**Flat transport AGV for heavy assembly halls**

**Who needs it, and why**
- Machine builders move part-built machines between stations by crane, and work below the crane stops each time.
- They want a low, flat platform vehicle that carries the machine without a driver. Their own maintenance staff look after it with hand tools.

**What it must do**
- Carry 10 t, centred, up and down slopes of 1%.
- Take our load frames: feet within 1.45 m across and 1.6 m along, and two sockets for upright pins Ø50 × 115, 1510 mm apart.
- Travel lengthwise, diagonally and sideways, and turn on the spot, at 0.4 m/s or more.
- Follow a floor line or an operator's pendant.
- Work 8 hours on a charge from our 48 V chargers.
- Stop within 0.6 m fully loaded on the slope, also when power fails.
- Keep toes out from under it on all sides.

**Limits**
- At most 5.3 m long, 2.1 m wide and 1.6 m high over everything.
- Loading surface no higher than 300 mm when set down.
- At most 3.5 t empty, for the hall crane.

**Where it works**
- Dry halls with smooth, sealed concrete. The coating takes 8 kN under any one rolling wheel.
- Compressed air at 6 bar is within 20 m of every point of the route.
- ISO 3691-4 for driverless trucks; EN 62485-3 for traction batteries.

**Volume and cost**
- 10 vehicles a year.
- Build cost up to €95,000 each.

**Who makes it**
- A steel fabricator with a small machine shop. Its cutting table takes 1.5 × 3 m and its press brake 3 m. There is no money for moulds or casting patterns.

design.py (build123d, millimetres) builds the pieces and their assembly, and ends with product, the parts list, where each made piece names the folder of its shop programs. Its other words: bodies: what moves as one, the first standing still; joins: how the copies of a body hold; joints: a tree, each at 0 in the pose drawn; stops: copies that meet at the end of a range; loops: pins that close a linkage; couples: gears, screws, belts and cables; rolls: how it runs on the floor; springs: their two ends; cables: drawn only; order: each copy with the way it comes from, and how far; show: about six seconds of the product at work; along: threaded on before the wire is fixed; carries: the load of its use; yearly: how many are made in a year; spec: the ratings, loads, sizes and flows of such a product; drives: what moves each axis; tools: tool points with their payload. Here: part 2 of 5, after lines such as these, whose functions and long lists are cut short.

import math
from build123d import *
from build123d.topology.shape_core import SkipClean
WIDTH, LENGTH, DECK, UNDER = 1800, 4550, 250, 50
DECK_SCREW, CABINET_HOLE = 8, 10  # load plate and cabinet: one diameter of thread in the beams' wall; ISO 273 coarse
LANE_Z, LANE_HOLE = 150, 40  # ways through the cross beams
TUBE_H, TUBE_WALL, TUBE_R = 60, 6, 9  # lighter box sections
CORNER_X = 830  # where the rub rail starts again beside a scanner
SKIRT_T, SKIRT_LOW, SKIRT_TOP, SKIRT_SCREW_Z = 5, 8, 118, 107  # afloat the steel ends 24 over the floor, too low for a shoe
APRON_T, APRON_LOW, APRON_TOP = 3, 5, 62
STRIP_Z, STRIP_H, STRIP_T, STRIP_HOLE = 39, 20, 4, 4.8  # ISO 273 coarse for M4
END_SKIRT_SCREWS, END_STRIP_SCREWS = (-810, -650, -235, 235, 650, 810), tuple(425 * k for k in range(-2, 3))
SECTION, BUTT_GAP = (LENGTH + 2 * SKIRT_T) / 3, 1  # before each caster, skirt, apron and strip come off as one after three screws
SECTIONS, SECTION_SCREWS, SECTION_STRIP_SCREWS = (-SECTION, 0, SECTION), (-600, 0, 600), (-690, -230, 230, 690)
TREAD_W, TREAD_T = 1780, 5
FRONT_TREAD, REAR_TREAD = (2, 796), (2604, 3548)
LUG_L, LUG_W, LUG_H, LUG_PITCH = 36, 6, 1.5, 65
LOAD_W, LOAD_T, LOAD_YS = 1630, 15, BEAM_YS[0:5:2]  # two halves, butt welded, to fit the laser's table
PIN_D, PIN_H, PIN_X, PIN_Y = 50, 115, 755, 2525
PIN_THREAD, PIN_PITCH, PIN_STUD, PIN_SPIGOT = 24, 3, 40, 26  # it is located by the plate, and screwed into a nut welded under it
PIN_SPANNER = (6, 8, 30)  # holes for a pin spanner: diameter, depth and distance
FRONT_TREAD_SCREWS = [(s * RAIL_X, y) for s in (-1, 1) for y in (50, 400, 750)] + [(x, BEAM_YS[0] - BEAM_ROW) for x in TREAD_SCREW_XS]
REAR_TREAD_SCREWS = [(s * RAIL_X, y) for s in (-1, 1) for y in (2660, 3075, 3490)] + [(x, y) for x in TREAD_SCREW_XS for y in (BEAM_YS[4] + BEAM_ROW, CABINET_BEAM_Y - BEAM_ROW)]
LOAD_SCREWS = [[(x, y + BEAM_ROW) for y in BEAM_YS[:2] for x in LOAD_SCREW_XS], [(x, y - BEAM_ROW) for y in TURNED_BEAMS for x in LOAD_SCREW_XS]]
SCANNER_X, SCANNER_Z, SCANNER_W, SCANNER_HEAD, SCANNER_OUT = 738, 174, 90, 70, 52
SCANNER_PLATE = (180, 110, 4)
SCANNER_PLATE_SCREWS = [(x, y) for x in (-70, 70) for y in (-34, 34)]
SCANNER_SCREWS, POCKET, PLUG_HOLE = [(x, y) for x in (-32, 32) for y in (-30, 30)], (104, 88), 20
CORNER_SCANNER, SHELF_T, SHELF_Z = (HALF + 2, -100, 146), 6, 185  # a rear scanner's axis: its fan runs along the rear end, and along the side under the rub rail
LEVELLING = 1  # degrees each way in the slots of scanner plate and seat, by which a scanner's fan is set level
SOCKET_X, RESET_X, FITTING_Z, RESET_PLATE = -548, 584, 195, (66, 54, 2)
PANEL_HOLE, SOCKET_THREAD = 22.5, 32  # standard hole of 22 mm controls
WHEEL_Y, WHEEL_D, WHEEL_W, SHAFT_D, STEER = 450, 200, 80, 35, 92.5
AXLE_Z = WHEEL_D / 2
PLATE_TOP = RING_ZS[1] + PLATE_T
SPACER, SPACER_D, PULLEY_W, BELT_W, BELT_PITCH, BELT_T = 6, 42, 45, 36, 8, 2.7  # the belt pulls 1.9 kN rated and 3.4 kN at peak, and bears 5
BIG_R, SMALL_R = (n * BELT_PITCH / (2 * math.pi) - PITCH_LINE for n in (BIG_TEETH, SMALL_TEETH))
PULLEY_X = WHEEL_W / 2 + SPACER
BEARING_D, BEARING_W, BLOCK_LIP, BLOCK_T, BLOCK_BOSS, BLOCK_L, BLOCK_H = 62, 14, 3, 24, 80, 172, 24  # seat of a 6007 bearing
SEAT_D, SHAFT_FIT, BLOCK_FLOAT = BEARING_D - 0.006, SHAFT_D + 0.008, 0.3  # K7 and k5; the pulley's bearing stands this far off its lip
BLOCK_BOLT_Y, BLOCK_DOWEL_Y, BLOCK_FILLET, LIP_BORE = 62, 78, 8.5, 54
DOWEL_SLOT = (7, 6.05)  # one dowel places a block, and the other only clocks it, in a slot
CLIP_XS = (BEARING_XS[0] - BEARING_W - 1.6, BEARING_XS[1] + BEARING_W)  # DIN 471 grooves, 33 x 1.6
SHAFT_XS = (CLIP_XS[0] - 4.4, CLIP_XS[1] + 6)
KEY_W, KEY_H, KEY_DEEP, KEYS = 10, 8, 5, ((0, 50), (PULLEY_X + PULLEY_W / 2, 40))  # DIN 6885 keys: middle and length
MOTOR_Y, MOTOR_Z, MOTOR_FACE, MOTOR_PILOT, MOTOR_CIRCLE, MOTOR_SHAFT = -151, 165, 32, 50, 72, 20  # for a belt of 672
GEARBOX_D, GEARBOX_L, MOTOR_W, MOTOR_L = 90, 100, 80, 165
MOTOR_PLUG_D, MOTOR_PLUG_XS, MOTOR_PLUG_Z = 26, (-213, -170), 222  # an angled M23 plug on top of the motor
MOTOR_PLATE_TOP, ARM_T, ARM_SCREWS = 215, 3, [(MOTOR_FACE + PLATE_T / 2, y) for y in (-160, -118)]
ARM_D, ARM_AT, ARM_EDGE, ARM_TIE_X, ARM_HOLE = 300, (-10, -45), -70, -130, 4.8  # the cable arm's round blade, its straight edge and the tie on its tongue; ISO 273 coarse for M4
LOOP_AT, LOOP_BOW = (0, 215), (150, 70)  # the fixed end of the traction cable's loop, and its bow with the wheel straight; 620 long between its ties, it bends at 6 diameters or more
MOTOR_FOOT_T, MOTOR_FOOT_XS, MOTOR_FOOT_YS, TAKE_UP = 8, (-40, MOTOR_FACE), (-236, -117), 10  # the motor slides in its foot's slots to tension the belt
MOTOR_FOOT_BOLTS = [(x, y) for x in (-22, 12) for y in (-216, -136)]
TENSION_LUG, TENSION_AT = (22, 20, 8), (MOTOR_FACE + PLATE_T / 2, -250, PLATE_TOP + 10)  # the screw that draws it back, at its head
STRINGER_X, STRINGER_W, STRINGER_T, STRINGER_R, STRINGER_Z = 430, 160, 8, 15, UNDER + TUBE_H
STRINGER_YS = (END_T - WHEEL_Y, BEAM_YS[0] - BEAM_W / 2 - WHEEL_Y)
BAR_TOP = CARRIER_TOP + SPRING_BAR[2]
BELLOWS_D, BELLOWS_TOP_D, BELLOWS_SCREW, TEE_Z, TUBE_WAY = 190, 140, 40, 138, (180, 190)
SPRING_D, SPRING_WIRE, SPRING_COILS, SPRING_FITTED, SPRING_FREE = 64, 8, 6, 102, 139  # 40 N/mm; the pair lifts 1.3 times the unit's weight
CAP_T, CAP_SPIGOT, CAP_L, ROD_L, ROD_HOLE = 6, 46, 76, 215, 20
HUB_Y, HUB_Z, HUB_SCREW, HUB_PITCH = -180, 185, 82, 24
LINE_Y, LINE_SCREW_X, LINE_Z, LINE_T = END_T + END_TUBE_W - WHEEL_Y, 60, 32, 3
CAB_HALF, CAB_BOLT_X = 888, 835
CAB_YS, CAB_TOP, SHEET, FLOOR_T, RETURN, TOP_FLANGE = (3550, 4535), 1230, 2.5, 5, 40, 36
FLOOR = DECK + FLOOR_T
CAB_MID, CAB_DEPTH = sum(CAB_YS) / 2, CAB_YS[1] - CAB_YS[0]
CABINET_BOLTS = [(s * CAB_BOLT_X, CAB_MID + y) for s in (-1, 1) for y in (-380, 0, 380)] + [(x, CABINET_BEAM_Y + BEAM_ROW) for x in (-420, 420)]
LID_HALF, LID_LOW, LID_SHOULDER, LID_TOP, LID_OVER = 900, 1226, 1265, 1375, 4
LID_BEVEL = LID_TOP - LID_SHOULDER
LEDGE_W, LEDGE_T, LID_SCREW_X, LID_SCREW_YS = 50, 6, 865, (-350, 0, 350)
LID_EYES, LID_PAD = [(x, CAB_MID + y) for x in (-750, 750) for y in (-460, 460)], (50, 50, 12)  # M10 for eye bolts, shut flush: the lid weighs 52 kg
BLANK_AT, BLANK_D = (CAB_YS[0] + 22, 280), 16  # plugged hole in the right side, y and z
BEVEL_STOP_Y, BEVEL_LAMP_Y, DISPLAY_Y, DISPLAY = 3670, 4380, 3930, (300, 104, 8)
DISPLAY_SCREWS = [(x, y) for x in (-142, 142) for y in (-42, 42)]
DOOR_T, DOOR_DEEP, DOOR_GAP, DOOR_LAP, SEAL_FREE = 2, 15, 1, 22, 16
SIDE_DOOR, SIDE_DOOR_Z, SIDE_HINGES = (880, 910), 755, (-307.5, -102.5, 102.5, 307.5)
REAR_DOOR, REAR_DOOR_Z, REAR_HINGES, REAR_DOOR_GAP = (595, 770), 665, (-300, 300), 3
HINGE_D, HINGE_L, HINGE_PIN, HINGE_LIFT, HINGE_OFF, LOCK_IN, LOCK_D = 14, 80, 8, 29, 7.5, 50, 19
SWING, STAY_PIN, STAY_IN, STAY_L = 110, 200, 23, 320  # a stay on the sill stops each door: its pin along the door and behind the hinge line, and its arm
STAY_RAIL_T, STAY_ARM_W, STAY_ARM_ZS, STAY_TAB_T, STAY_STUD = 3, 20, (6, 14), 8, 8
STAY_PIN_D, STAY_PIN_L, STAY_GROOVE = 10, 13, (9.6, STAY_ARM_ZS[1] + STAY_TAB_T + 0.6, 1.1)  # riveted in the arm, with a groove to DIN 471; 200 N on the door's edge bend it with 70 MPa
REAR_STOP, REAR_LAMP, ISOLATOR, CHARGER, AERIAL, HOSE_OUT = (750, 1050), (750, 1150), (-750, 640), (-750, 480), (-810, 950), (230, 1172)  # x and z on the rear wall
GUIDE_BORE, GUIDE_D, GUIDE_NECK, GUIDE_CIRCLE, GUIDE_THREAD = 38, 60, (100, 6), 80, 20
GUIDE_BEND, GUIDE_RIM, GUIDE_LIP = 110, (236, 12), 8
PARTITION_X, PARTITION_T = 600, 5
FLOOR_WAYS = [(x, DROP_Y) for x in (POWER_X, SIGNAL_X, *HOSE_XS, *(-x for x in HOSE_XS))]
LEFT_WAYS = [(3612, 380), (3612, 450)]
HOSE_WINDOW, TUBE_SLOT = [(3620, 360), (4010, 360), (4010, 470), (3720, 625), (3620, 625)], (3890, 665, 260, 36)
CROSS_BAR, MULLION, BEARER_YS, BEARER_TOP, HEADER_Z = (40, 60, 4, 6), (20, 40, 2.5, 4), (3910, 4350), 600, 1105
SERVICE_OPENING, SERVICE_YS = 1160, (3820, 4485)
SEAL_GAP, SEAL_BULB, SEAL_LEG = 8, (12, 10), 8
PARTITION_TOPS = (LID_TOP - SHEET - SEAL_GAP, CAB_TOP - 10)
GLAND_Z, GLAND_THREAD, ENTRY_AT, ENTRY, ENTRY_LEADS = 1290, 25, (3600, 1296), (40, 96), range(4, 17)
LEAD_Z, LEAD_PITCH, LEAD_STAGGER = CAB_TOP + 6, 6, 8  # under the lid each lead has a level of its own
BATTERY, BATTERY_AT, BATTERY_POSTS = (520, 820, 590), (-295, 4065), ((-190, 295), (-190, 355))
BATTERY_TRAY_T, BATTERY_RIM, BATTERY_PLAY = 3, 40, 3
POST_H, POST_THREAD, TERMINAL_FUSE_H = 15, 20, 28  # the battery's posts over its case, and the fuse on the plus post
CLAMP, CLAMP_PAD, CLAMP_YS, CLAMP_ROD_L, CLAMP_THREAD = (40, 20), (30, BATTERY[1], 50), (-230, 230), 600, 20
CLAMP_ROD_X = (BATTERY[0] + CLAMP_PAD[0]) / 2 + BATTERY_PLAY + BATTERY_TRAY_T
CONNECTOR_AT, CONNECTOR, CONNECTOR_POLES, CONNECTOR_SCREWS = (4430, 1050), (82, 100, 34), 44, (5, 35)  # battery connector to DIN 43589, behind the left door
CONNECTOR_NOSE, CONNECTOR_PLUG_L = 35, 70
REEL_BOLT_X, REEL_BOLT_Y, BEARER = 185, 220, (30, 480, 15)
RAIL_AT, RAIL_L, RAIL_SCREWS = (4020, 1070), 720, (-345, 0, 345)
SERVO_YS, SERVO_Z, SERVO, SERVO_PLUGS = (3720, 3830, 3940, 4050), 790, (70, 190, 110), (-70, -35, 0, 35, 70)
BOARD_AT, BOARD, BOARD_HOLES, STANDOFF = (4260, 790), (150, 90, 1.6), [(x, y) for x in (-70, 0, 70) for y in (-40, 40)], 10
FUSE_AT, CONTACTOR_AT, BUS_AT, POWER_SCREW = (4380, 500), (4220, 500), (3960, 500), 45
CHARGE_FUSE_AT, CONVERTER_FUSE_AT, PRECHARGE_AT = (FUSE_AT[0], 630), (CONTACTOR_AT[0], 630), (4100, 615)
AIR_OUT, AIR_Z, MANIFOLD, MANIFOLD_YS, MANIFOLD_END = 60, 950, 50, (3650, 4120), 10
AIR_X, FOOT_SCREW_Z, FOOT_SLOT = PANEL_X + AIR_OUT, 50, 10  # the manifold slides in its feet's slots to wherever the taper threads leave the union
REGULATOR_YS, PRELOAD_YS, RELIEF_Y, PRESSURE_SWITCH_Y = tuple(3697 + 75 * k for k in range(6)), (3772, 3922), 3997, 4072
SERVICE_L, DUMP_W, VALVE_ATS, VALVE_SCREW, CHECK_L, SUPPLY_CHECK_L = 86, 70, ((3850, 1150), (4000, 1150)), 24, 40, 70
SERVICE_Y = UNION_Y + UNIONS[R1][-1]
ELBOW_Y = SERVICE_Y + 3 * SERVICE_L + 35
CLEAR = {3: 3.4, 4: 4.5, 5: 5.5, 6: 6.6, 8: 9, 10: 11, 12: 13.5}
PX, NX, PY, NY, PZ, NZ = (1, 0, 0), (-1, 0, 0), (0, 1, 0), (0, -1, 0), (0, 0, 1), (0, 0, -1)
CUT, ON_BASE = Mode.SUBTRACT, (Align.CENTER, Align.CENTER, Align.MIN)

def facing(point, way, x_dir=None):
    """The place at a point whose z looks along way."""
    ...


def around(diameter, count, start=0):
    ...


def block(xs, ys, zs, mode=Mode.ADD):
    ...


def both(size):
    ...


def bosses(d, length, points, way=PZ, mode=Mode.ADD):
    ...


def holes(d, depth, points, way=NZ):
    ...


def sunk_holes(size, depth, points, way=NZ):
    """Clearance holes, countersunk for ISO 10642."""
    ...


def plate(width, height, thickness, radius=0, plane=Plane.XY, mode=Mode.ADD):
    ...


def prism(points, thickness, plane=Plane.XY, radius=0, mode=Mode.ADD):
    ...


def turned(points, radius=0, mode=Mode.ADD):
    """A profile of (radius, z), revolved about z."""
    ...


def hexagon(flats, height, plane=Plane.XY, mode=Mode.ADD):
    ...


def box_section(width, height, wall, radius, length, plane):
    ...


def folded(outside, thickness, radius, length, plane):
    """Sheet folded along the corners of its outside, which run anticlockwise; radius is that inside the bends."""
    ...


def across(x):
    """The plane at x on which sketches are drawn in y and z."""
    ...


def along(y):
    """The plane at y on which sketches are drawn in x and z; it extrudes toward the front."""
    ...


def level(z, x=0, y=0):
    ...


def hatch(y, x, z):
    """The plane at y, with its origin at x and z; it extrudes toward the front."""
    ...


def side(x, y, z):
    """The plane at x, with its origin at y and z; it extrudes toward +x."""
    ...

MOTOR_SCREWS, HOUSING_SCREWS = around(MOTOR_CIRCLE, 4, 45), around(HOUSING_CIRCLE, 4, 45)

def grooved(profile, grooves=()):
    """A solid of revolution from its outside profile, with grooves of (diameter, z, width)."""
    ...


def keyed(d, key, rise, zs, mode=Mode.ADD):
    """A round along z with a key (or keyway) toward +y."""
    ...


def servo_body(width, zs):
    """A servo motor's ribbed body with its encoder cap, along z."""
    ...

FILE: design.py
def make_motor_foot():
    with BuildPart() as foot:
        block(MOTOR_FOOT_XS, MOTOR_FOOT_YS, (PLATE_TOP, PLATE_TOP + MOTOR_FOOT_T))
        fillet(foot.edges().filter_by(Axis.Z).group_by(Axis.X)[0], 6)
        with BuildSketch(level(PLATE_TOP)):
            with Locations(*MOTOR_FOOT_BOLTS):
                SlotCenterToCenter(TAKE_UP, CLEAR[10], rotation=90)
        extrude(amount=MOTOR_FOOT_T, mode=CUT)
    return foot.part


def make_tension_lug():
    with BuildPart() as lug:
        plate(*TENSION_LUG)
        holes(CLEAR[6], TENSION_LUG[2], [(0, 0, TENSION_LUG[2])])
    return lug.part


def make_cable_arm():
    """The traction cable is tied on its tongue, before the motor's plug; its blade keeps the loop off wheel and belt."""
    with BuildPart() as arm:
        with BuildSketch(level(MOTOR_PLATE_TOP)) as outline:
            with Locations(ARM_AT):
                Circle(ARM_D / 2)
            with Locations((ARM_EDGE, ARM_AT[1])):
                Rectangle(ARM_D, ARM_D, align=(Align.MAX, Align.CENTER), mode=CUT)
            with Locations((ARM_TIE_X - 8, MOTOR_Y)):
                Rectangle(-ARM_TIE_X, 36, align=(Align.MIN, Align.CENTER))
            fillet(outline.vertices().filter_by(lambda v: v.X < ARM_AT[0]), 4)
        extrude(amount=ARM_T)
        seats = [(x, y, MOTOR_PLATE_TOP + ARM_T) for x, y in ARM_SCREWS]
        sunk_holes(4, ARM_T, seats)
        holes(ARM_HOLE, ARM_T, seats)
        holes(5.5, ARM_T, [(ARM_TIE_X, MOTOR_Y + y, MOTOR_PLATE_TOP + ARM_T) for y in (-11, 11)])  # for a cable tie
    return arm.part


def make_loop_bracket():
    """It stands out from the cross beam, and the traction cable is tied on it."""
    x, y = LOOP_AT
    with BuildPart() as bracket:
        block((x - 18, x + 18), (y - 20, STRINGER_YS[1]), (MOTOR_PLATE_TOP, MOTOR_PLATE_TOP + ARM_T))
        fillet(bracket.edges().filter_by(Axis.Z).group_by(Axis.Y)[0], 4)
        holes(5.5, ARM_T, [(x + u, y + v, MOTOR_PLATE_TOP + ARM_T) for u in (-9, 9) for v in (-11, 11)])  # for cable ties
    return bracket.part


BLOCK_FOOT = PLATE_TOP - AXLE_Z


def bearing_block_outline():
    with BuildSketch() as outline:
        Circle(BLOCK_BOSS / 2)
        with Locations((0, BLOCK_FOOT + BLOCK_H / 2)):
            Rectangle(BLOCK_L, BLOCK_H)
        fillet(outline.vertices().filter_by(lambda v: 20 < abs(v.X) < BLOCK_BOSS / 2 and abs(v.Y) > 1), BLOCK_FILLET)
    return outline.sketch


def make_bearing_block():
    """The axle is z, the side toward the wheel lies on z = 0, y is up."""
    outline = bearing_block_outline()
    with BuildPart() as housing:
        extrude(outline, amount=BLOCK_T)
        r = SEAT_D / 2
        turned([(0, 0), (LIP_BORE / 2, 0), (LIP_BORE / 2, BLOCK_LIP), (r, BLOCK_LIP), (r, BLOCK_T - 0.8), (r + 0.8, BLOCK_T), (0, BLOCK_T)], mode=CUT)
        holes(CLEAR[10], BLOCK_H, [(s * BLOCK_BOLT_Y, BLOCK_FOOT, BLOCK_T / 2) for s in (-1, 1)], PY)
        holes(6, BLOCK_H, [(-BLOCK_DOWEL_Y, BLOCK_FOOT, BLOCK_T / 2)], PY)
        with BuildSketch(hatch(BLOCK_FOOT + BLOCK_H, BLOCK_DOWEL_Y, BLOCK_T / 2)):
            SlotOverall(*DOWEL_SLOT)
        extrude(amount=BLOCK_H, mode=CUT)
    return housing.part


def ring(bore, outside, width, edge=0.3):
    r0, r1 = bore / 2, outside / 2
    with BuildPart() as part:
        turned([(r0 + edge, 0), (r1 - edge, 0), (r1, edge), (r1, width - edge), (r1 - edge, width), (r0 + edge, width), (r0, width - edge), (r0, edge)])
    return part.part


SHAFT_PROFILE = [(SHAFT_D / 2 - 1, SHAFT_XS[1]), (SHAFT_FIT / 2, SHAFT_XS[1] - 1), (SHAFT_FIT / 2, SHAFT_XS[0] + 1), (SHAFT_D / 2 - 1, SHAFT_XS[0])]
SHAFT_GROOVES = [(33, z, 1.6) for z in CLIP_XS]


def key_shape(length, width, height, y, z, mode=Mode.ADD):
    """A round-ended key along z, standing on y."""
    with BuildSketch(Plane(origin=(0, y, z), x_dir=PZ, z_dir=PY)) as outline:
        SlotOverall(length, width)
    extrude(outline.sketch, amount=height, dir=PY, mode=mode)


def make_wheel_shaft():
    with BuildPart() as shaft:
        grooved(SHAFT_PROFILE, SHAFT_GROOVES)
        for z, length in KEYS:
            key_shape(length, KEY_W, KEY_H, SHAFT_D / 2 - KEY_DEEP, z, CUT)
    return shaft.part


def key(length):
    with BuildPart() as part:
        key_shape(length, KEY_W, KEY_H, 0, 0)
    return part.part


SPACER_BORE = 35.2


def make_spacer():
    return ring(SPACER_BORE, SPACER_D, SPACER)


TYRE_BORE, CROWN = 160, 2.5


def make_wheel_centre():
    w, r = WHEEL_W / 2, TYRE_BORE / 2
    with BuildPart() as centre:
        turned([(0, -w), (32, -w), (35, -10), (r - 13, -10), (r - 10, -w), (r, -w), (r, w), (r - 10, w), (r - 13, 10), (35, 10), (32, w), (0, w)])
        keyed(SHAFT_D, KEY_W, 3.3, (-w, w), CUT)
    return centre.part


def make_tyre():
    """Crowned, for the wheel leans by 1.2 degrees when the frame floats, and by 2.7 at its lowest."""
    w, r = WHEEL_W / 2, WHEEL_D / 2
    with BuildPart() as tyre:
        with BuildSketch(Plane.XZ) as section:
            with BuildLine():
                Polyline((r - CROWN, -w), (TYRE_BORE / 2, -w), (TYRE_BORE / 2, w), (r - CROWN, w))
                Spline((r - CROWN, w), (r, 0), (r - CROWN, -w))
            make_face()
            fillet(section.vertices().filter_by(lambda v: abs(v.X) > r - 2 * CROWN), 6)
        revolve(axis=Axis.Z)
    return tyre.part


def pulley(radius, teeth, bore, key_width, key_rise):
    """8M, flanged, from z = 0."""
    with BuildPart() as wheel:
        turned([(0, 0), (radius + 4, 0), (radius + 4, 1.5), (radius, 3), (radius, PULLEY_W - 3), (radius + 4, PULLEY_W - 1.5), (radius + 4, PULLEY_W), (0, PULLEY_W)])
        holes(5.2, PULLEY_W - 7, [(x, y, 3.5) for x, y in around(2 * radius - 2, teeth)], PZ)
        keyed(bore, key_width, key_rise, (0, PULLEY_W), CUT)
    return wheel.part


def belt_loop(rise):
    """The belt's line at this height over the pulleys' tips: for each pulley where it runs on, its middle and where it runs off."""
    small, big = Vector(MOTOR_Y, MOTOR_Z), Vector(0, AXLE_Z)
    way, half = math.atan2((small - big).Y, (small - big).X), math.acos((BIG_R - SMALL_R) / (small - big).length)
    pulleys = ((small, SMALL_R, way, half), (big, BIG_R, way + math.pi, math.pi - half))
    return [[centre + Vector(math.cos(a), math.sin(a)) * (r + rise) for a in (middle - wrap, middle, middle + wrap)] for centre, r, middle, wrap in pulleys]


def make_belt():  # its teeth are left off
    with BuildPart() as belt:
        with BuildSketch(across(PULLEY_X + (PULLEY_W - BELT_W) / 2)):
            for rise, mode in ((BELT_T, Mode.ADD), (0, CUT)):
                arcs = belt_loop(rise)
                with BuildLine():
                    for k, arc in enumerate(arcs):
                        Line(arcs[k - 1][2], arc[0])
                        ThreePointArc(*arc)
                make_face(mode=mode)
        extrude(amount=BELT_W)
    return belt.part


def make_traction_motor():
    """The gearbox's face lies on z = 0, the shaft points to +z, and the plug stands toward +y."""
    with BuildPart() as motor:
        servo_body(MOTOR_W, (-GEARBOX_L - MOTOR_L, -GEARBOX_L))
        bosses(GEARBOX_D, GEARBOX_L - 16, [(0, 0, 0)], NZ)
        plate(MOTOR_W + 4, MOTOR_W + 4, 16, 8, level(-GEARBOX_L))
        bosses(MOTOR_PILOT, 4, [(0, 0, 0)])
        back, mouth = (x - MOTOR_FACE for x in MOTOR_PLUG_XS)
        block(both(MOTOR_PLUG_D - 2), (0, MOTOR_PLUG_Z - MOTOR_Z), (back, back + MOTOR_PLUG_D))
        bosses(MOTOR_PLUG_D, mouth - back, [(0, MOTOR_PLUG_Z - MOTOR_Z, back)])
        holes(25.2, 34, [(0, 0, 4)])
        holes(6, 16, [(x, y, 0) for x, y in MOTOR_SCREWS])
    return motor.part


SHAFT_SHOULDER = PULLEY_X - MOTOR_FACE
SHAFT_END = SHAFT_SHOULDER + PULLEY_W - 1


def make_traction_output():
    with BuildPart() as shaft:
        bosses(25, SHAFT_SHOULDER + 30, [(0, 0, -30)])
        bosses(MOTOR_SHAFT, SHAFT_END, [(0, 0, 0)])
        key_shape(40, 6, 6, MOTOR_SHAFT / 2 - 3.5, (SHAFT_SHOULDER + SHAFT_END) / 2)
        holes(6, 18, [(0, 0, SHAFT_END)])
    return shaft.part


END_WASHER_T = 3


def make_pulley_washer():
    with BuildPart() as washer:
        bosses(32, END_WASHER_T, [(0, 0, 0)])
        holes(CLEAR[6], END_WASHER_T, [(0, 0, END_WASHER_T)])
    return washer.part


PISTON_D, PISTON_TOP = 120, 82


def make_air_spring_bellows():
    top, lobe, rim, bore = STRINGER_Z, BAR_TOP + 10, BELLOWS_TOP_D / 2, PISTON_D / 2 + 1.6
    with BuildPart() as bellows:
        with BuildSketch(Plane.XZ):
            with BuildLine():
                Polyline((bore + 4, lobe), (bore, lobe), (bore, top - 18), (0, top - 18), (0, top), (rim, top), (rim, top - 10))
                ThreePointArc((rim, top - 10), (BELLOWS_D / 2, (top - 10 + lobe) / 2), (bore + 4, lobe))
            make_face()
        revolve(axis=Axis.Z)
        bosses(16, TEE_Z - top, [(0, 0, top)])
        bosses(15, 30, [(0, -15, TEE_Z)], PY)  # push-in tee
        holes(8, 15, [(0, s * BELLOWS_SCREW, top) for s in (-1, 1)])
    return bellows.part


def make_air_spring_piston():
    with BuildPart() as piston:
        turned([(0, BAR_TOP - 14), (6, BAR_TOP - 14), (6, BAR_TOP), (PISTON_D / 2, BAR_TOP), (PISTON_D / 2, PISTON_TOP - 6), (PISTON_D / 2 - 6, PISTON_TOP), (0, PISTON_TOP)])
    return piston.part


def make_return_spring():
    with BuildPart() as spring:
        bosses(SPRING_D, SPRING_FITTED, [(0, 0, 0)])
        holes(SPRING_D - 2 * SPRING_WIRE, SPRING_FITTED, [(0, 0, SPRING_FITTED)])
    return spring.part


# The spring bears on z = 0; the spigot guides it, and the buffer under its end stops the carrier on the way down.
CAP_PROFILE = [(CAP_SPIGOT / 2 - 5, CAP_L), (CAP_SPIGOT / 2 - 4, CAP_L - 1), (CAP_SPIGOT / 2 - 4, 14), (CAP_SPIGOT / 2, 10), (CAP_SPIGOT / 2, 0), (SPRING_D / 2, 0), (SPRING_D / 2, 0.5 - CAP_T), (SPRING_D / 2 - 0.5, -CAP_T)]
CAP_BORE, CAP_THREAD, CAP_SPANNER = 12.5, 20, (6, 5, 30)  # it is screwed down its rod with a pin spanner, which presses the spring; the nut then locks it


def make_spring_cap():
    with BuildPart() as cap:
        grooved(CAP_PROFILE)
        holes(12, CAP_THREAD, [(0, 0, CAP_L)])
        holes(CAP_BORE, CAP_L + CAP_T - CAP_THREAD, [(0, 0, -CAP_T)], PZ)
        holes(*CAP_SPANNER[:2], [(x, 0, -CAP_T) for x in both(CAP_SPANNER[2])], PZ)
    return cap.part


def make_line_sensor_bracket():
    with BuildPart() as bracket:
        plate(2 * LINE_SCREW_X + 30, 84, LINE_T, 4, hatch(LINE_T, 0, LINE_Z + 30))
        with BuildSketch(along(LINE_T)):
            with Locations(*[(s * LINE_SCREW_X, UNDER + TUBE_H / 2) for s in (-1, 1)]):
                SlotCenterToCenter(16, CLEAR[6], rotation=90)
        extrude(amount=LINE_T, mode=CUT)
        holes(CLEAR[5], LINE_T, [(s * LINE_SCREW_X, 0, LINE_Z) for s in (-1, 1)], PY)
    return bracket.part


def make_line_sensor():
    with BuildPart() as sensor:
        plate(36, 26, 180, 3, side(-90, -18, LINE_Z))
        bosses(14, 16, [(90, -18, LINE_Z)], PX)
        block(both(150), (-28, -8), (LINE_Z - 13, LINE_Z - 12), CUT)  # its window
        holes(5, 12, [(s * LINE_SCREW_X, 0, LINE_Z) for s in (-1, 1)], NY)
    return sensor.part


HUB_PORTS, HUB_DEEP = [(HUB_PITCH * (k - 2.5), y) for y in (-14, 14) for k in range(6)], 34


def make_sensor_hub():
    with BuildPart() as hub:
        plate(2 * HUB_SCREW + 14, 56, 6, 4)
        plate(2 * HUB_SCREW - 12, 56, 20, 4)
        bosses(14, HUB_DEEP, [(x, y, 0) for x, y in HUB_PORTS])
        holes(CLEAR[5], 6, [(s * HUB_SCREW, 0, 6) for s in (-1, 1)])
    return hub.part


# ======== Deck, skirts and fittings


def lugs(ys, screws):
    """(x, y, angle) of a tread plate's lugs: two grids at right angles, left out beside the screws."""
    columns, rows = int((TREAD_W - 45) // LUG_PITCH), int((ys[1] - ys[0] - 45) // LUG_PITCH)
    found = []
    for shift, angle in ((0, 45), (1, -45)):
        for j in range(rows + 1 - shift):
            for i in range(columns + 1 - shift):
                x, y = LUG_PITCH * (i + (shift - columns) / 2), sum(ys) / 2 + LUG_PITCH * (j + (shift - rows) / 2)
                if all(math.dist((x, y), screw) > LUG_L / 2 + 15 for screw in screws):
                    found.append((x, y, angle))
    return found


def tread_plate(ys, screws):
    with BuildPart() as lug:
        with BuildSketch():
            Rectangle(LUG_L + 2 * LUG_H, LUG_W + 2 * LUG_H)
        extrude(amount=LUG_H, taper=45)
    with SkipClean(), BuildPart() as tread:
        block(both(TREAD_W), ys, (0, TREAD_T))
        sunk_holes(6, TREAD_T, [(x, y, TREAD_T) for x, y in screws])
        for z, mode in ((TREAD_T, Mode.ADD), (0, CUT)):
            with Locations(*[Location((x, y, z), angle) for x, y, angle in lugs(ys, screws)]):
                add(lug.part, mode=mode, clean=False)
    return tread.part


def make_front_tread_plate():
    return tread_plate(FRONT_TREAD, FRONT_TREAD_SCREWS)


def make_rear_tread_plate():
    return tread_plate(REAR_TREAD, REAR_TREAD_SCREWS)


def load_plate(half, pins=()):
    with BuildPart() as load:
        block(both(LOAD_W), LOAD_YS[half:half + 2], (0, LOAD_T))
        sunk_holes(DECK_SCREW, LOAD_T, [(x, y, LOAD_T) for x, y in LOAD_SCREWS[half]])
        if pins:
            holes(PIN_SPIGOT, LOAD_T, [(x, PIN_Y, LOAD_T) for x in pins])
    return load.part


def make_front_load_plate():
    return load_plate(0)


def make_rear_load_plate():
    return load_plate(1, both(2 * PIN_X))


PIN_PROFILE = [(PIN_THREAD / 2 - 2, -PIN_STUD), (PIN_THREAD / 2, 2 - PIN_STUD), (PIN_THREAD / 2, -11), (PIN_SPIGOT / 2 - 0.15, -10), (PIN_SPIGOT / 2 - 0.15, 0), (PIN_D / 2, 0), (PIN_D / 2, PIN_H - 3), (PIN_D / 2 - 3, PIN_H)]
PIN_RELIEF = (19.6, -LOAD_T, 4)


def make_load_pin():
    with BuildPart() as pin:
        grooved(PIN_PROFILE, [PIN_RELIEF])
        holes(*PIN_SPANNER[:2], [(x, 0, PIN_H) for x in both(PIN_SPANNER[2])])
    return pin.part


def skirt(length, screws, strip_screws):
    """Along x, standing out toward +y. The hazard stripes are tape, and are left off."""
    with BuildPart() as band:
        block(both(length), (0, SKIRT_T), (SKIRT_LOW, SKIRT_TOP))
        holes(CLEAR[6], SKIRT_T, [(x, SKIRT_T, SKIRT_SCREW_Z) for x in screws], NY)
        holes(4, SKIRT_T, [(x, SKIRT_T, STRIP_Z) for x in strip_screws], NY)
    return band.part


def apron(length, screws):
    with BuildPart() as flap:
        block(both(length), (0, APRON_T), (APRON_LOW, APRON_TOP))
        holes(STRIP_HOLE, APRON_T, [(x, APRON_T, STRIP_Z) for x in screws], NY)
    return flap.part


def edge_strip(length, screws):
    with BuildPart() as strip:
        plate(length, STRIP_H, STRIP_T, plane=hatch(STRIP_T, 0, STRIP_Z))
        seats = [(x, STRIP_T, STRIP_Z) for x in screws]
        sunk_holes(4, STRIP_T, seats, NY)
        holes(STRIP_HOLE, STRIP_T, seats, NY)
    return strip.part


def make_end_skirt():
    return skirt(WIDTH - BUTT_GAP, END_SKIRT_SCREWS, END_STRIP_SCREWS)


def make_side_skirt():
    return skirt(SECTION - BUTT_GAP, SECTION_SCREWS, SECTION_STRIP_SCREWS)


def make_end_apron():
    return apron(WIDTH + 2 * (SKIRT_T + APRON_T), END_STRIP_SCREWS)


def make_side_apron():
    return apron(SECTION - BUTT_GAP, SECTION_STRIP_SCREWS)


def make_end_edge_strip():
    return edge_strip(WIDTH + 2 * (SKIRT_T + APRON_T + STRIP_T), END_STRIP_SCREWS)


def make_side_edge_strip():
    return edge_strip(SECTION - BUTT_GAP, SECTION_STRIP_SCREWS)


def levelling_slots(size, points):
    """They let the piece turn about its middle."""
    with BuildSketch() as slots:
        for x, y in points:
            with Locations((x, y)):
                SlotCenterToCenter(round(2 * math.hypot(x, y) * math.radians(LEVELLING), 1), CLEAR[size], rotation=math.degrees(math.atan2(y, x)) + 90)
    extrude(slots.sketch, amount=SCANNER_PLATE[2], mode=CUT)


def scanner_holes():
    levelling_slots(5, SCANNER_SCREWS)
    holes(PLUG_HOLE, SCANNER_PLATE[2], [(0, 0, 0)], PZ)


def make_scanner_plate():
    with BuildPart() as cover:
        plate(*SCANNER_PLATE, 3)
        levelling_slots(6, SCANNER_PLATE_SCREWS)
        scanner_holes()
    return cover.part


def corner_seat(hand):
    """The back of the seat of a rear scanner, which looks out across the corner."""
    (x, y, z), way = CORNER_SCANNER, Vector(hand, -1, 0).normalized()
    return facing(Vector(hand * x, y, z) - way * (SCANNER_OUT + SCANNER_PLATE[2]), way, (1, hand, 0))


def make_scanner_seat():
    with BuildPart() as seat:
        plate(SCANNER_W, SCANNER_W, SCANNER_PLATE[2], 3)
        scanner_holes()
    return seat.part


def make_scanner_shelf():
    """It reaches from a rear scanner plate round the corner block to the seat."""
    inner, outer = ((corner_seat(1) * Pos(x, 0, 0)).position for x in both(SCANNER_W - 6))
    face, edge = -SCANNER_PLATE[2], CORNER_X - 6
    with BuildPart() as shelf:
        prism([(SCANNER_X - 40, face), (inner.X, inner.Y), (outer.X, outer.Y), (edge, outer.Y), (edge, face)], SHELF_T, level(-SHELF_T / 2))
        plate(PLUG_HOLE + 4, 12, SHELF_T, 3, level(-SHELF_T / 2, SCANNER_X, face), CUT)  # clear of the grommet
    return shelf.part


def make_scanner():
    """Its back lies on z = 0, y is up."""
    w, r, low, top = SCANNER_W / 2, SCANNER_HEAD / 2, -50, 40
    with BuildPart() as scanner:
        with BuildSketch(Plane(origin=(0, top, 0), x_dir=PX, z_dir=NY)):
            Polygon((-w, 0), (w, 0), (w, 22), (r, 34), (r, SCANNER_OUT), (-r, SCANNER_OUT), (-r, 34), (-w, 22), align=None)
            with Locations((0, SCANNER_OUT)):
                Circle(r)
        extrude(amount=top - low)
        chamfer([e for face in scanner.faces().filter_by(Axis.Y) for e in face.edges() if e.center().Z > 1], 3)
        prism([(-w, SCANNER_OUT - w - 2), (0, SCANNER_OUT - 2), (w, SCANNER_OUT - w - 2), (w, 2 * SCANNER_OUT), (-w, 2 * SCANNER_OUT)], 40, along(8), mode=CUT)  # it sees 270 degrees
        with Locations(facing((0, -32, SCANNER_OUT), PY)):
            Cone(r - 5, r - 1, 40, align=ON_BASE)  # the optics' cone
        bosses(15, 24, [(0, 0, 0)], NZ)  # M12 plug
        holes(5, 12, [(x, y, 0) for x, y in SCANNER_SCREWS], PZ)
    return scanner.part


def make_socket():
    """A round socket under its screw cap; the flange lies on z = 0."""
    with BuildPart() as socket:
        turned([(0, -28), (SOCKET_THREAD / 2, -28), (SOCKET_THREAD / 2, 0), (30, 0), (30, 5), (26, 7), (26, 23), (22, 27), (0, 27)])
        holes(5, 18, [(x, y, 27) for x, y in around(54, 10)])
    return socket.part


def panel_nut(thread):
    with BuildPart() as nut:
        hexagon(thread + 6, 5)
        holes(thread, 5, [(0, 0, 5)])
    return nut.part


def make_reset_plate():
    with BuildPart() as legend:
        plate(*RESET_PLATE, 2)
        holes(PANEL_HOLE, RESET_PLATE[2], [(0, 0, RESET_PLATE[2])])
    return legend.part


CONTROL_DEEP = 45


def control(front):
    """A 22 mm control: the collar lies on z = 0, front is its profile before the panel."""
    with BuildPart() as body:
        turned([(0, -CONTROL_DEEP), (10, -CONTROL_DEEP), (10, -20), (11, -20), (11, 0), *front])
    return body.part


def make_reset_button():
    return control([(13, 0), (13, 2), (11, 4), (8.5, 4), (8.5, 3), (8, 3), (8, 6), (0, 6.5)])


def make_lamp():
    return control([(15, 0), (15, 6), (14, 6), (13, 14), (9, 18), (0, 19)])


def make_stop_body():
    return control([(15, 0), (15, 10), (14, 11), (9.1, 11), (9.1, 4), (0, 4)])


def make_stop_head():
    with BuildPart() as head:
        bosses(40, 16, [(0, 0, 18)])
        fillet(head.edges().group_by(Axis.Z)[-1], 9)
        bosses(18, 10, [(0, 0, 9)])
    return head.part


def grommet(wall, hole=LANE_HOLE):
    """The wall lies from z = 0 up."""
    r = hole / 2
    with BuildPart() as sleeve:
        turned([(r - 3, -3), (r + 4, -3), (r + 4, 0), (r, 0), (r, wall), (r + 1, wall), (r - 1, wall + 3), (r - 3, wall + 3)])
    return sleeve.part

# ======== Cabinet


def make_cabinet_floor():
    with BuildPart() as floor:
        plate(2 * CAB_HALF, CAB_DEPTH, FLOOR_T, 2 * SHEET, level(DECK, 0, CAB_MID))
        holes(CABINET_HOLE, FLOOR_T, [(x, y, FLOOR) for x, y in CABINET_BOLTS])
        holes(LANE_HOLE, FLOOR_T, [(x, y, FLOOR) for x, y in FLOOR_WAYS])
        plate(SERVICE_OPENING, SERVICE_YS[1] - SERVICE_YS[0], FLOOR_T, 30, level(DECK, 0, sum(SERVICE_YS) / 2), CUT)
    return floor.part


def wall_section(y, way):
    corners = [(-CAB_HALF, y + way * RETURN), (-CAB_HALF, y), (CAB_HALF, y), (CAB_HALF, y + way * RETURN)]
    folded(corners[::way], SHEET, SHEET, CAB_TOP - FLOOR, level(FLOOR))


def make_cabinet_front():
    with BuildPart() as wall:
        wall_section(CAB_YS[0], 1)
        holes(BLANK_D, SHEET, [(CAB_HALF, *BLANK_AT)], NX)
    return wall.part


def make_hole_plug():
    r = BLANK_D / 2
    with BuildPart() as plug:
        turned([(0, 0), (r - 1.2, 0), (r - 1.2, -9), (r - 0.5, -9), (r + 0.35, -SHEET - 0.5), (r - 0.05, -SHEET), (r - 0.05, 0), (r + 2, 0), (r + 2, 0.6), (r - 3, 1.6), (0, 1.6)])
        holes(2, 8, [(x, y, -9) for x, y in around(BLANK_D - 0.8, 6)], PZ)  # between its fingers
    return plug.part


REAR_DOOR_X = REAR_DOOR_GAP + REAR_DOOR[0] / 2
REAR_CONTROLS = [(s * x, z) for x, z in (REAR_STOP, REAR_LAMP) for s in (-1, 1)] + [ISOLATOR, AERIAL]
GUIDE_SCREWS = around(GUIDE_CIRCLE, 4, 45)
# EN 62485-3 asks 28 x 0.055 x 24 cells x 20 A = 740 cm2 at each end of the way of a vented battery's gas, and less for this sealed one.
# Air comes in low through the rear doors (800 cm2) and leaves through the lid's rear end (830 cm2)
VENT, VENT_PITCH, VENT_COLUMN = (150, 10), 15, 168
VENTS = [(s * 750, 800 + VENT_PITCH * k) for s in (-1, 1) for k in range(6)]  # for the two side bays
DOOR_VENTS = [(VENT_COLUMN * i, s * (325 - VENT_PITCH * k)) for i in range(-1, 2) for s in (-1, 1) for k in range(9)]  # at both ends, so that one door fits left and right
LID_VENTS = [(VENT_COLUMN * i, LID_TOP - 18 - VENT_PITCH * k) for i in range(-3, 4) for k in range(8)]


def vents(points, plane, thickness=SHEET):
    with BuildSketch(plane) as slots:
        with Locations(*points):
            SlotOverall(*VENT)
    extrude(slots.sketch, amount=thickness, dir=plane.z_dir, mode=CUT)


def make_cabinet_rear():
    y = CAB_YS[1]
    with BuildPart() as wall:
        wall_section(y, -1)
        for x in both(2 * REAR_DOOR_X):
            plate(REAR_DOOR[0] - 2 * DOOR_LAP, REAR_DOOR[1] - 2 * DOOR_LAP, SHEET, 10, hatch(y, x, REAR_DOOR_Z), CUT)
        holes(PANEL_HOLE, SHEET, [(x, y, z) for x, z in REAR_CONTROLS], NY)
        holes(SOCKET_THREAD + 0.5, SHEET, [(CHARGER[0], y, CHARGER[1])], NY)
        holes(GUIDE_D + 0.5, SHEET, [(HOSE_OUT[0], y, HOSE_OUT[1])], NY)
        holes(CLEAR[6], SHEET, [(HOSE_OUT[0] + x, y, HOSE_OUT[1] + z) for x, z in GUIDE_SCREWS], NY)
        vents(VENTS, along(y))
    return wall.part


def make_cross_bar():
    """Between the partitions: two carry battery and reel, and one stiffens the rear wall over its doors."""
    with BuildPart() as bar:
        box_section(*CROSS_BAR, 2 * PARTITION_X, across(-PARTITION_X))
    return bar.part


def make_mullion():
    """Behind the wall between the rear doors, where their cams pull."""
    with BuildPart() as post:
        box_section(*MULLION, HEADER_Z - CROSS_BAR[1] / 2 - FLOOR, level(FLOOR))
    return post.part


def make_cabinet_side():
    """Its outside lies on x = 0, about the cabinet's middle."""
    length = CAB_DEPTH - 2 * RETURN
    with BuildPart() as frame:
        folded([(0, FLOOR), (0, CAB_TOP), (-TOP_FLANGE, CAB_TOP)], SHEET, SHEET, length, along(length / 2))
        plate(SIDE_DOOR[0] - 2 * DOOR_LAP, SIDE_DOOR[1] - 2 * DOOR_LAP, SHEET, 10, side(-SHEET, 0, SIDE_DOOR_Z), CUT)
        holes(CLEAR[6], SHEET, [(LID_SCREW_X - CAB_HALF, y, CAB_TOP) for y in LID_SCREW_YS])
    return frame.part


# Screws of the units on the partitions, in y and z
SERVO_SCREWS = [(y, SERVO_Z + s * (SERVO[1] / 2 + 9)) for y in SERVO_YS for s in (-1, 1)]
POWER_SCREWS = [(y, z + s * POWER_SCREW) for y, z in (FUSE_AT, CHARGE_FUSE_AT, CONVERTER_FUSE_AT, PRECHARGE_AT, CONTACTOR_AT, BUS_AT) for s in (-1, 1)]
SOCKET_SCREWS = [(CONNECTOR_AT[0], CONNECTOR_AT[1] + z) for z in CONNECTOR_SCREWS]
DIN_SCREWS = [(RAIL_AT[0] + y, RAIL_AT[1]) for y in RAIL_SCREWS]
STANDOFFS = [(BOARD_AT[0] + y, BOARD_AT[1] + z) for y, z in BOARD_HOLES]
FOOT_YS = (REGULATOR_YS[0] + 37, REGULATOR_YS[4] + 38)
FILTER_Y = SERVICE_Y + 1.5 * SERVICE_L
AIR_SCREWS = [(y, AIR_Z + s * FOOT_SCREW_Z) for y in FOOT_YS for s in (-1, 1)]
FILTER_SCREWS = [(FILTER_Y + s * 25, AIR_Z + 62) for s in (-1, 1)]
VALVE_SCREWS = [(y + s * VALVE_SCREW, z) for y, z in VALVE_ATS for s in (-1, 1)]
GLANDS = [(BATTERY_AT[1] + y, GLAND_Z) for x, y in BATTERY_POSTS]
PARTITION_YS = (CAB_YS[0] + SHEET, CAB_YS[1] - SHEET)
SEALED_YS = (PARTITION_YS[0] - LID_OVER + SEAL_GAP, PARTITION_YS[1] + LID_OVER - SEAL_GAP)


def make_left_partition():
    with BuildPart() as wall:
        block((0, PARTITION_T), PARTITION_YS, (FLOOR, CAB_TOP))
        block((0, PARTITION_T), SEALED_YS, (CAB_TOP, PARTITION_TOPS[0]))
        plate(*ENTRY, PARTITION_T, 8, side(0, *ENTRY_AT), CUT)
        holes(LANE_HOLE, PARTITION_T, [(0, y, z) for y, z in LEFT_WAYS], PX)
        holes(GLAND_THREAD, PARTITION_T, [(0, y, z) for y, z in GLANDS], PX)
        holes(5, PARTITION_T, [(0, y, z) for y, z in SERVO_SCREWS + POWER_SCREWS + SOCKET_SCREWS + DIN_SCREWS], PX)
        holes(3, PARTITION_T, [(0, y, z) for y, z in STANDOFFS], PX)
    return wall.part


def make_right_partition():
    with BuildPart() as wall:
        block((0, PARTITION_T), PARTITION_YS, (FLOOR, PARTITION_TOPS[1]))
        prism(HOSE_WINDOW, PARTITION_T, across(0), 20, CUT)
        plate(*TUBE_SLOT[2:], PARTITION_T, 15, side(0, *TUBE_SLOT[:2]), CUT)
        holes(50, PARTITION_T, [(0, ELBOW_Y, AIR_Z)], PX)
        holes(5, PARTITION_T, [(0, y, z) for y, z in AIR_SCREWS + FILTER_SCREWS], PX)
        holes(4, PARTITION_T, [(0, y, z) for y, z in VALVE_SCREWS], PX)
    return wall.part


def make_partition_seal():
    """Drawn free; the lid squeezes it by 2."""
    (y0, y1), top, (width, bulb) = SEALED_YS, PARTITION_TOPS[0], SEAL_BULB
    xs = [PARTITION_T / 2 + x for x in both(width)]
    with BuildPart() as seal:
        block(xs, (y0 - bulb, y1 + bulb), (CAB_TOP, top + bulb))
        block(xs, (y0 + SEAL_LEG, y1 - SEAL_LEG), (CAB_TOP, top - SEAL_LEG), CUT)
        block((0, PARTITION_T), SEALED_YS, (CAB_TOP, top), CUT)
    return seal.part


def entry_way(n):
    """y and z at which lead n passes the left partition."""
    return (ENTRY_AT[0] + LEAD_STAGGER * (-1) ** n, LEAD_Z + LEAD_PITCH * n)


def make_cable_entry():
    with BuildPart() as entry:
        plate(*ENTRY, PARTITION_T, 8, side(0, *ENTRY_AT))
        for x, lip in ((-3, 4), (PARTITION_T, 1)):
            plate(ENTRY[0] + 2 * lip, ENTRY[1] + 2 * lip, 3, 8 + lip, side(x, *ENTRY_AT))
        holes(5, PARTITION_T + 6, [(-3, *entry_way(n)) for n in ENTRY_LEADS], PX)
    return entry.part


def make_gland():
    with BuildPart() as gland:
        turned([(0, -8), (GLAND_THREAD / 2, -8), (GLAND_THREAD / 2, 22), (10, 27), (0, 27)])
        for z in (0, 12):
            hexagon(29, 6.5, level(z))
        holes(14, 35, [(0, 0, 27)])
    return gland.part


def lid_outline(inset=0):
    x, top = LID_HALF - inset, LID_TOP - inset
    bevel = LID_BEVEL - inset * (1 - math.tan(math.radians(22.5)))
    return [(x, LID_LOW), (x, top - bevel), (x - bevel, top), (bevel - x, top), (-x, top - bevel), (-x, LID_LOW)]


def on_bevel(hand, y):
    """The place in the middle of the right (1) or left (-1) bevel, with x along the lid."""
    return facing((hand * (LID_HALF - LID_BEVEL / 2), y, LID_TOP - LID_BEVEL / 2), (hand, 0, 1), PY)


LID_L = CAB_DEPTH + 2 * LID_OVER


def make_lid():
    with BuildPart() as lid:
        folded(lid_outline(), SHEET, SHEET, LID_L, along(CAB_MID + LID_L / 2))
        with Locations(*[on_bevel(hand, y) for hand in (-1, 1) for y in (BEVEL_STOP_Y, BEVEL_LAMP_Y)]):
            Cylinder(PANEL_HOLE / 2, 4 * SHEET, mode=CUT)
        with Locations(on_bevel(1, DISPLAY_Y)):
            Box(DISPLAY[0] - 34, DISPLAY[1] - 14, 4 * SHEET, mode=CUT)
            with Locations(*DISPLAY_SCREWS):
                Cylinder(CLEAR[4] / 2, 4 * SHEET, mode=CUT)
        holes(CLEAR[10], SHEET, [(x, y, LID_TOP) for x, y in LID_EYES])
    return lid.part


def lid_end(outlets=()):
    with BuildPart() as end:
        prism(lid_outline(SHEET), SHEET, along(SHEET / 2))
        fillet(end.edges().filter_by(Axis.Y).filter_by(lambda e: e.center().Z > CAB_TOP), SHEET)
        if outlets:
            vents(outlets, along(SHEET / 2))
    return end.part


def make_lid_front():
    return lid_end()


def make_lid_rear():
    return lid_end(LID_VENTS)


LEDGE_X = LID_HALF - SHEET - LEDGE_W / 2


def make_lid_ledge():
    with BuildPart() as ledge:
        block(both(LEDGE_W), both(LID_L - 2 * SHEET), (0, LEDGE_T))
        holes(6, LEDGE_T, [(LID_SCREW_X - LEDGE_X, y, LEDGE_T) for y in LID_SCREW_YS])
    return ledge.part


def make_lid_pad():
    with BuildPart() as pad:
        plate(*LID_PAD, 4)
        holes(10, LID_PAD[2], [(0, 0, LID_PAD[2])])
    return pad.part


DOOR_FACE = DOOR_GAP + DOOR_DEEP
LOCK_FLAT = 16


def door(size, inlets=()):
    """A pan about its middle; the wall is z = 0, the lock lies toward +x."""
    (w, h), bend = (s / 2 for s in size), 2 * DOOR_T
    with BuildPart() as pan:
        folded([(w, DOOR_GAP), (w, DOOR_FACE), (-w, DOOR_FACE), (-w, DOOR_GAP)], DOOR_T, DOOR_T, 2 * (h - bend), along(h - bend))
        folded([(h, DOOR_GAP), (h, DOOR_FACE), (-h, DOOR_FACE), (-h, DOOR_GAP)], DOOR_T, DOOR_T, 2 * (w - bend), across(bend - w))
        with BuildSketch(level(DOOR_FACE - DOOR_T, w - LOCK_IN)):
            Circle(LOCK_D / 2 + 0.15)
            Rectangle(2 * LOCK_D, LOCK_FLAT + 0.3, mode=Mode.INTERSECT)  # the cam lock's double D
        extrude(amount=DOOR_T, mode=CUT)
        if inlets:
            vents(inlets, level(DOOR_FACE - DOOR_T), DOOR_T)
    return pan.part


def make_side_door():
    return door(SIDE_DOOR)


def make_rear_door():
    return door(REAR_DOOR, DOOR_VENTS)


def door_seal(size):
    """Drawn free; the wall squeezes it by 2. It keeps dust out of the door's gap, and the cabinet is vented."""
    with BuildPart() as seal:
        plate(size[0] - 14, size[1] - 14, SEAL_FREE, 14, level(DOOR_FACE - DOOR_T - SEAL_FREE))
        plate(size[0] - 36, size[1] - 36, SEAL_FREE, 4, level(DOOR_FACE - DOOR_T - SEAL_FREE), CUT)
    return seal.part


def make_hinge_pin_half():
    r, low = HINGE_D / 2, -HINGE_L / 2
    with BuildPart() as half:
        turned([(0, low), (r - 4, low), (r, low + 6), (r, 0), (HINGE_PIN / 2, 0), (HINGE_PIN / 2, HINGE_LIFT - 1), (HINGE_PIN / 2 - 1, HINGE_LIFT), (0, HINGE_LIFT)])
        block((r - 2, HINGE_OFF), both(8), (low + 6, 0))  # the flat that is welded
    return half.part


def make_hinge_cap_half():
    r, top, bore = HINGE_D / 2, HINGE_L / 2, HINGE_PIN / 2 + 0.1
    with BuildPart() as half:
        turned([(bore, 0), (r, 0), (r, top - 6), (r - 4, top), (0, top), (0, HINGE_LIFT + 2), (bore, HINGE_LIFT + 2)])
        block((r - 2, HINGE_OFF), both(8), (0, top - 6))
    return half.part


def stay_stud(swing):
    """Where the arm's stud stands in its rail; a stay lies on z = 0 about its pin, with x along the shut door."""
    pin = Vector(STAY_PIN, -STAY_IN).rotate(Axis.Z, swing)
    return pin.X + math.sqrt(STAY_L ** 2 - (pin.Y + STAY_IN) ** 2) - STAY_PIN


def make_stay_rail():
    start, end, play = stay_stud(SWING), STAY_L + 3, 0.2
    with BuildPart() as rail:
        block((start - 18, end + 18), both(2 * (STAY_IN - HINGE_OFF - SHEET)), (-STAY_RAIL_T, 0))
        with BuildSketch(level(-STAY_RAIL_T)):
            SlotCenterPoint(((start + play + end) / 2, 0), (end, 0), STAY_STUD + 2 * play)
        extrude(amount=STAY_RAIL_T, mode=CUT)
    return rail.part


def make_stay_arm():
    low, top = STAY_ARM_ZS
    r, tip = STAY_PIN_D / 2, top + STAY_PIN_L
    with BuildPart() as arm:
        grooved([(r, top), (r, tip - 1.5), (r - 1.5, tip)], [STAY_GROOVE])  # the door's tab drops over it as the door is hung
        with BuildSketch(level(low, STAY_L / 2)):
            SlotCenterToCenter(STAY_L, STAY_ARM_W)
        extrude(amount=top - low)
        for d, z, length in ((14, 0.1, low), (STAY_STUD, -STAY_RAIL_T - 1, low), (14, -STAY_RAIL_T - 3.1, 3)):  # the stud, riveted through the rail
            bosses(d, length, [(STAY_L, 0, z)])
    return arm.part


def make_stay_tab():
    """Along x from the stay's pin to the inside of the door."""
    with BuildPart() as tab:
        root = STAY_IN + DOOR_FACE - DOOR_T - HINGE_OFF
        prism([(-14, -14), (root, -30), (root, 30), (-14, 14)], STAY_TAB_T)
        fillet(tab.edges().filter_by(Axis.Z).group_by(Axis.X)[0], 8)
        holes(STAY_PIN_D + 0.2, STAY_TAB_T, [(0, 0, STAY_TAB_T)])
    return tab.part


LOCK_GRIP = DOOR_FACE + SHEET


def make_lock_barrel():
    """The door's face is z = 0."""
    with BuildPart() as barrel:
        bosses(LOCK_D, LOCK_GRIP, [(0, 0, 0)], NZ)
        block(both(2 * LOCK_D), both(LOCK_FLAT), (-LOCK_GRIP, 0), Mode.INTERSECT)
        turned([(0, 0), (14, 0), (14, 2), (11, 5), (0, 5)])
        holes(13.2, LOCK_GRIP + 5, [(0, 0, 5)])
    return barrel.part


def make_lock_cam():
    with BuildPart() as cam:
        bosses(13, LOCK_GRIP + 4, [(0, 0, 4)], NZ)
        plate(50, 20, 4, 6, level(-LOCK_GRIP - 4, 15))
        for s in (-1, 1):  # ramps that draw the door onto its seal
            prism([(2 * s, -LOCK_GRIP), (10 * s, -LOCK_GRIP), (10 * s, -LOCK_GRIP - 3)], 28, across(12), mode=CUT)
        block(both(9), both(2), (0, 4), CUT)
    return cam.part


def make_display():
    with BuildPart() as display:
        plate(*DISPLAY, 5)
        plate(DISPLAY[0] - 36, DISPLAY[1] - 16, 36, 3, level(-36))
        plate(140, 76, 1.5, 3, level(DISPLAY[2] - 1.5, -50), CUT)
        bosses(16, 2, [(x, y, DISPLAY[2]) for x in (50, 80, 110) for y in (-20, 20)])
        holes(CLEAR[4], DISPLAY[2], [(x, y, DISPLAY[2]) for x, y in DISPLAY_SCREWS])
    return display.part


# ======== Inside the cabinet. Units on a partition lie on z = 0, with y up


def make_isolator():
    return control([(30, 0), (30, 5), (14, 7), (14, 14), (24, 16), (24, 30), (20, 33), (0, 33)])


ISOLATOR_STUD = (49, 59)  # off its axis, and behind the wall: the battery's above, the vehicle's below, the charger's beside
ISOLATOR_PILOT = 88  # behind the wall: its auxiliary contact


def make_isolator_block():
    """It is screwed on the handle's neck, against the wall."""
    with BuildPart() as contacts:
        plate(70, 70, 70, 6, level(-SHEET - 70))
        plate(36, 30, 20, 2, level(-ISOLATOR_PILOT))
        holes(22, CONTROL_DEEP, [(0, 0, -SHEET)])
        bosses(10, 2 * ISOLATOR_STUD[0], [(0, -ISOLATOR_STUD[0], -ISOLATOR_STUD[1])], PY)
        bosses(10, ISOLATOR_STUD[0], [(0, 0, -ISOLATOR_STUD[1])], NX)
    return contacts.part


AERIAL_DEEP = 20


def make_aerial():
    with BuildPart() as aerial:
        turned([(0, -AERIAL_DEEP), (11, -AERIAL_DEEP), (11, 0), (20, 0), (20, 10), (14, 20), (13, 62), (9, 68), (0, 68)])
    return aerial.part


# (radius, z), with the wall at z = 0: the centres of flare and lip, the angle at which these meet, and the outside from the spigot's end to the rim
GUIDE_BACK, GUIDE_FUNNEL = -24, (7, 20)  # the funnel takes the hose from anywhere on the drum
FLARE = (GUIDE_BORE / 2 + GUIDE_BEND, GUIDE_BACK + GUIDE_FUNNEL[1])
FLARE_ANGLE = math.degrees(math.acos((FLARE[0] - GUIDE_RIM[0] / 2 + GUIDE_LIP) / (GUIDE_BEND - GUIDE_LIP)))
LIP = (GUIDE_RIM[0] / 2 - GUIDE_LIP, FLARE[1] + (GUIDE_BEND - GUIDE_LIP) * math.sin(math.radians(FLARE_ANGLE)))
HOSE_GUIDE_PROFILE = [(GUIDE_D / 2 - 1, GUIDE_BACK), (GUIDE_D / 2, GUIDE_BACK + 1), (GUIDE_D / 2, 0), (GUIDE_NECK[0] / 2, 0), (GUIDE_NECK[0] / 2, GUIDE_NECK[1]), (GUIDE_RIM[0] / 2, LIP[1] - GUIDE_RIM[1])]


def make_hose_guide():
    r = GUIDE_BORE / 2
    with BuildPart() as guide:
        with BuildSketch(Plane.XZ):
            with BuildLine():
                Polyline((r, FLARE[1]), (r + GUIDE_FUNNEL[0], GUIDE_BACK), *HOSE_GUIDE_PROFILE, (GUIDE_RIM[0] / 2, LIP[1]))
                CenterArc(LIP, GUIDE_LIP, 0, 180 - FLARE_ANGLE)
                CenterArc(FLARE, GUIDE_BEND, 180 - FLARE_ANGLE, FLARE_ANGLE)
            make_face()
        revolve(axis=Axis.Z)
        holes(6, GUIDE_THREAD, [(x, y, 0) for x, y in GUIDE_SCREWS], PZ)
        holes(5, GUIDE_THREAD + 2, [(x, y, 0) for x, y in GUIDE_SCREWS], PZ)
    return guide.part


BALL_R = 40
BALL_OUT = FLARE[1] + math.sqrt((GUIDE_BEND + BALL_R) ** 2 - FLARE[0] ** 2)


def make_hose_coupling():
    """The supply hose's end with its sleeve and ball stop, which the reel draws into the trumpet; z = 0 is the wall."""
    sleeve, z = GUIDE_BORE / 2 - 0.5, BALL_OUT + BALL_R
    with BuildPart() as coupling:
        turned([(0, FLARE[1] - 4), (sleeve, FLARE[1] - 4), (sleeve, z - 10), (21, z - 10), (21, z + 28), (15, z + 28), (15, z + 42), (17, z + 42), (16, z + 50), (0, z + 50)])
        with Locations((0, 0, BALL_OUT)):
            Sphere(BALL_R)
        holes(35, z - FLARE[1] + 4, [(0, 0, z)])
        holes(24, 50, [(0, 0, z + 50)])
    return coupling.part


def make_battery_tray():
    t = BATTERY_TRAY_T
    x, y, bend = BATTERY[0] / 2 + BATTERY_PLAY + t, BATTERY[1] / 2 + BATTERY_PLAY + t, 2 * t
    with BuildPart() as tray:
        folded([(-x, BATTERY_RIM), (-x, 0), (x, 0), (x, BATTERY_RIM)], t, t, 2 * (y - bend), along(y - bend))
        folded([(-y, BATTERY_RIM), (-y, 0), (y, 0), (y, BATTERY_RIM)], t, t, 2 * (x - bend), across(bend - x))
    return tray.part


def make_battery():
    w, l, h = BATTERY
    with BuildPart() as battery:
        plate(w, l, h, 6)
        plate(w - 12, l - 12, 25, 3, level(h - 25), CUT)
        cells = [(83 * (i - 2.5), 200 * (j - 1.5)) for i in range(6) for j in range(4)]
        with Locations(*[(x, y, h - 25) for x, y in cells]):
            Box(79, 194, 8, align=ON_BASE)
        bosses(30, 20, [(x, y - 30, h - 25) for x, y in cells])  # valves
        bosses(22, 25 + POST_H, [(x, y, h - 25) for x, y in BATTERY_POSTS])
        holes(10, POST_THREAD, [(*BATTERY_POSTS[1], h + POST_H)])
    return battery.part


def make_terminal_fuse():
    """Bolt, fuse and cover on the plus post, whose top is z = 0."""
    low, top = 1 - POST_H, TERMINAL_FUSE_H
    with BuildPart() as fuse:
        turned([(0, 4 - POST_THREAD), (5, 4 - POST_THREAD), (5, 0), (16, 0), (16, low), (19, low), (19, top - 4), (15, top), (0, top)])
    return fuse.part


def make_battery_socket():
    """The battery's leads come in from above, and its contacts lie deep in it."""
    w, l, h = CONNECTOR
    with BuildPart() as socket:
        plate(w, l, h, 4)
        block(both(w - 8), (-l / 2, CONNECTOR_NOSE - l / 2), (4, h - 4), CUT)
        holes(CLEAR[5], h, [(0, y, h) for y in CONNECTOR_SCREWS])
    return socket.part


def make_battery_plug():
    """It is pulled down out of the socket by its handle."""
    w, l, h = CONNECTOR
    grip = -l / 2 - CONNECTOR_PLUG_L / 2
    with BuildPart() as plug:
        plate(w, CONNECTOR_PLUG_L, h - 2, 4, level(2, 0, grip))
        block(both(w - 8.4), (-l / 2, CONNECTOR_NOSE - l / 2), (4.2, h - 4.2))
        plate(w, 66, 16, 12, hatch(grip + 8, 0, h + 8))
        plate(w - 16, 32, 16, 6, hatch(grip + 8, 0, h + 16), CUT)
    return plug.part


CLAMP_L = 2 * CLAMP_ROD_X + CLAMP_PAD[0]


def make_battery_clamp():
    with BuildPart() as bar:
        plate(CLAMP_L, *CLAMP)
        holes(CLEAR[10], CLAMP[1], [(s * CLAMP_ROD_X, 0, CLAMP[1]) for s in (-1, 1)])
    return bar.part


def make_clamp_pad():
    """It is welded to both cross bars and along the tray's rim, and so carries the tray's overhang too."""
    mouths = [(0, y, CLAMP_PAD[2]) for y in CLAMP_YS]
    with BuildPart() as pad:
        plate(*CLAMP_PAD)
        holes(10, CLAMP_THREAD + 3, mouths)
        holes(8.5, CLAMP_THREAD + 6, mouths)
    return pad.part


def make_reel_bearer():
    with BuildPart() as bearer:
        plate(*BEARER)
        holes(10, BEARER[2], [(0, y, BEARER[2]) for y in both(2 * REEL_BOLT_Y)])
    return bearer.part
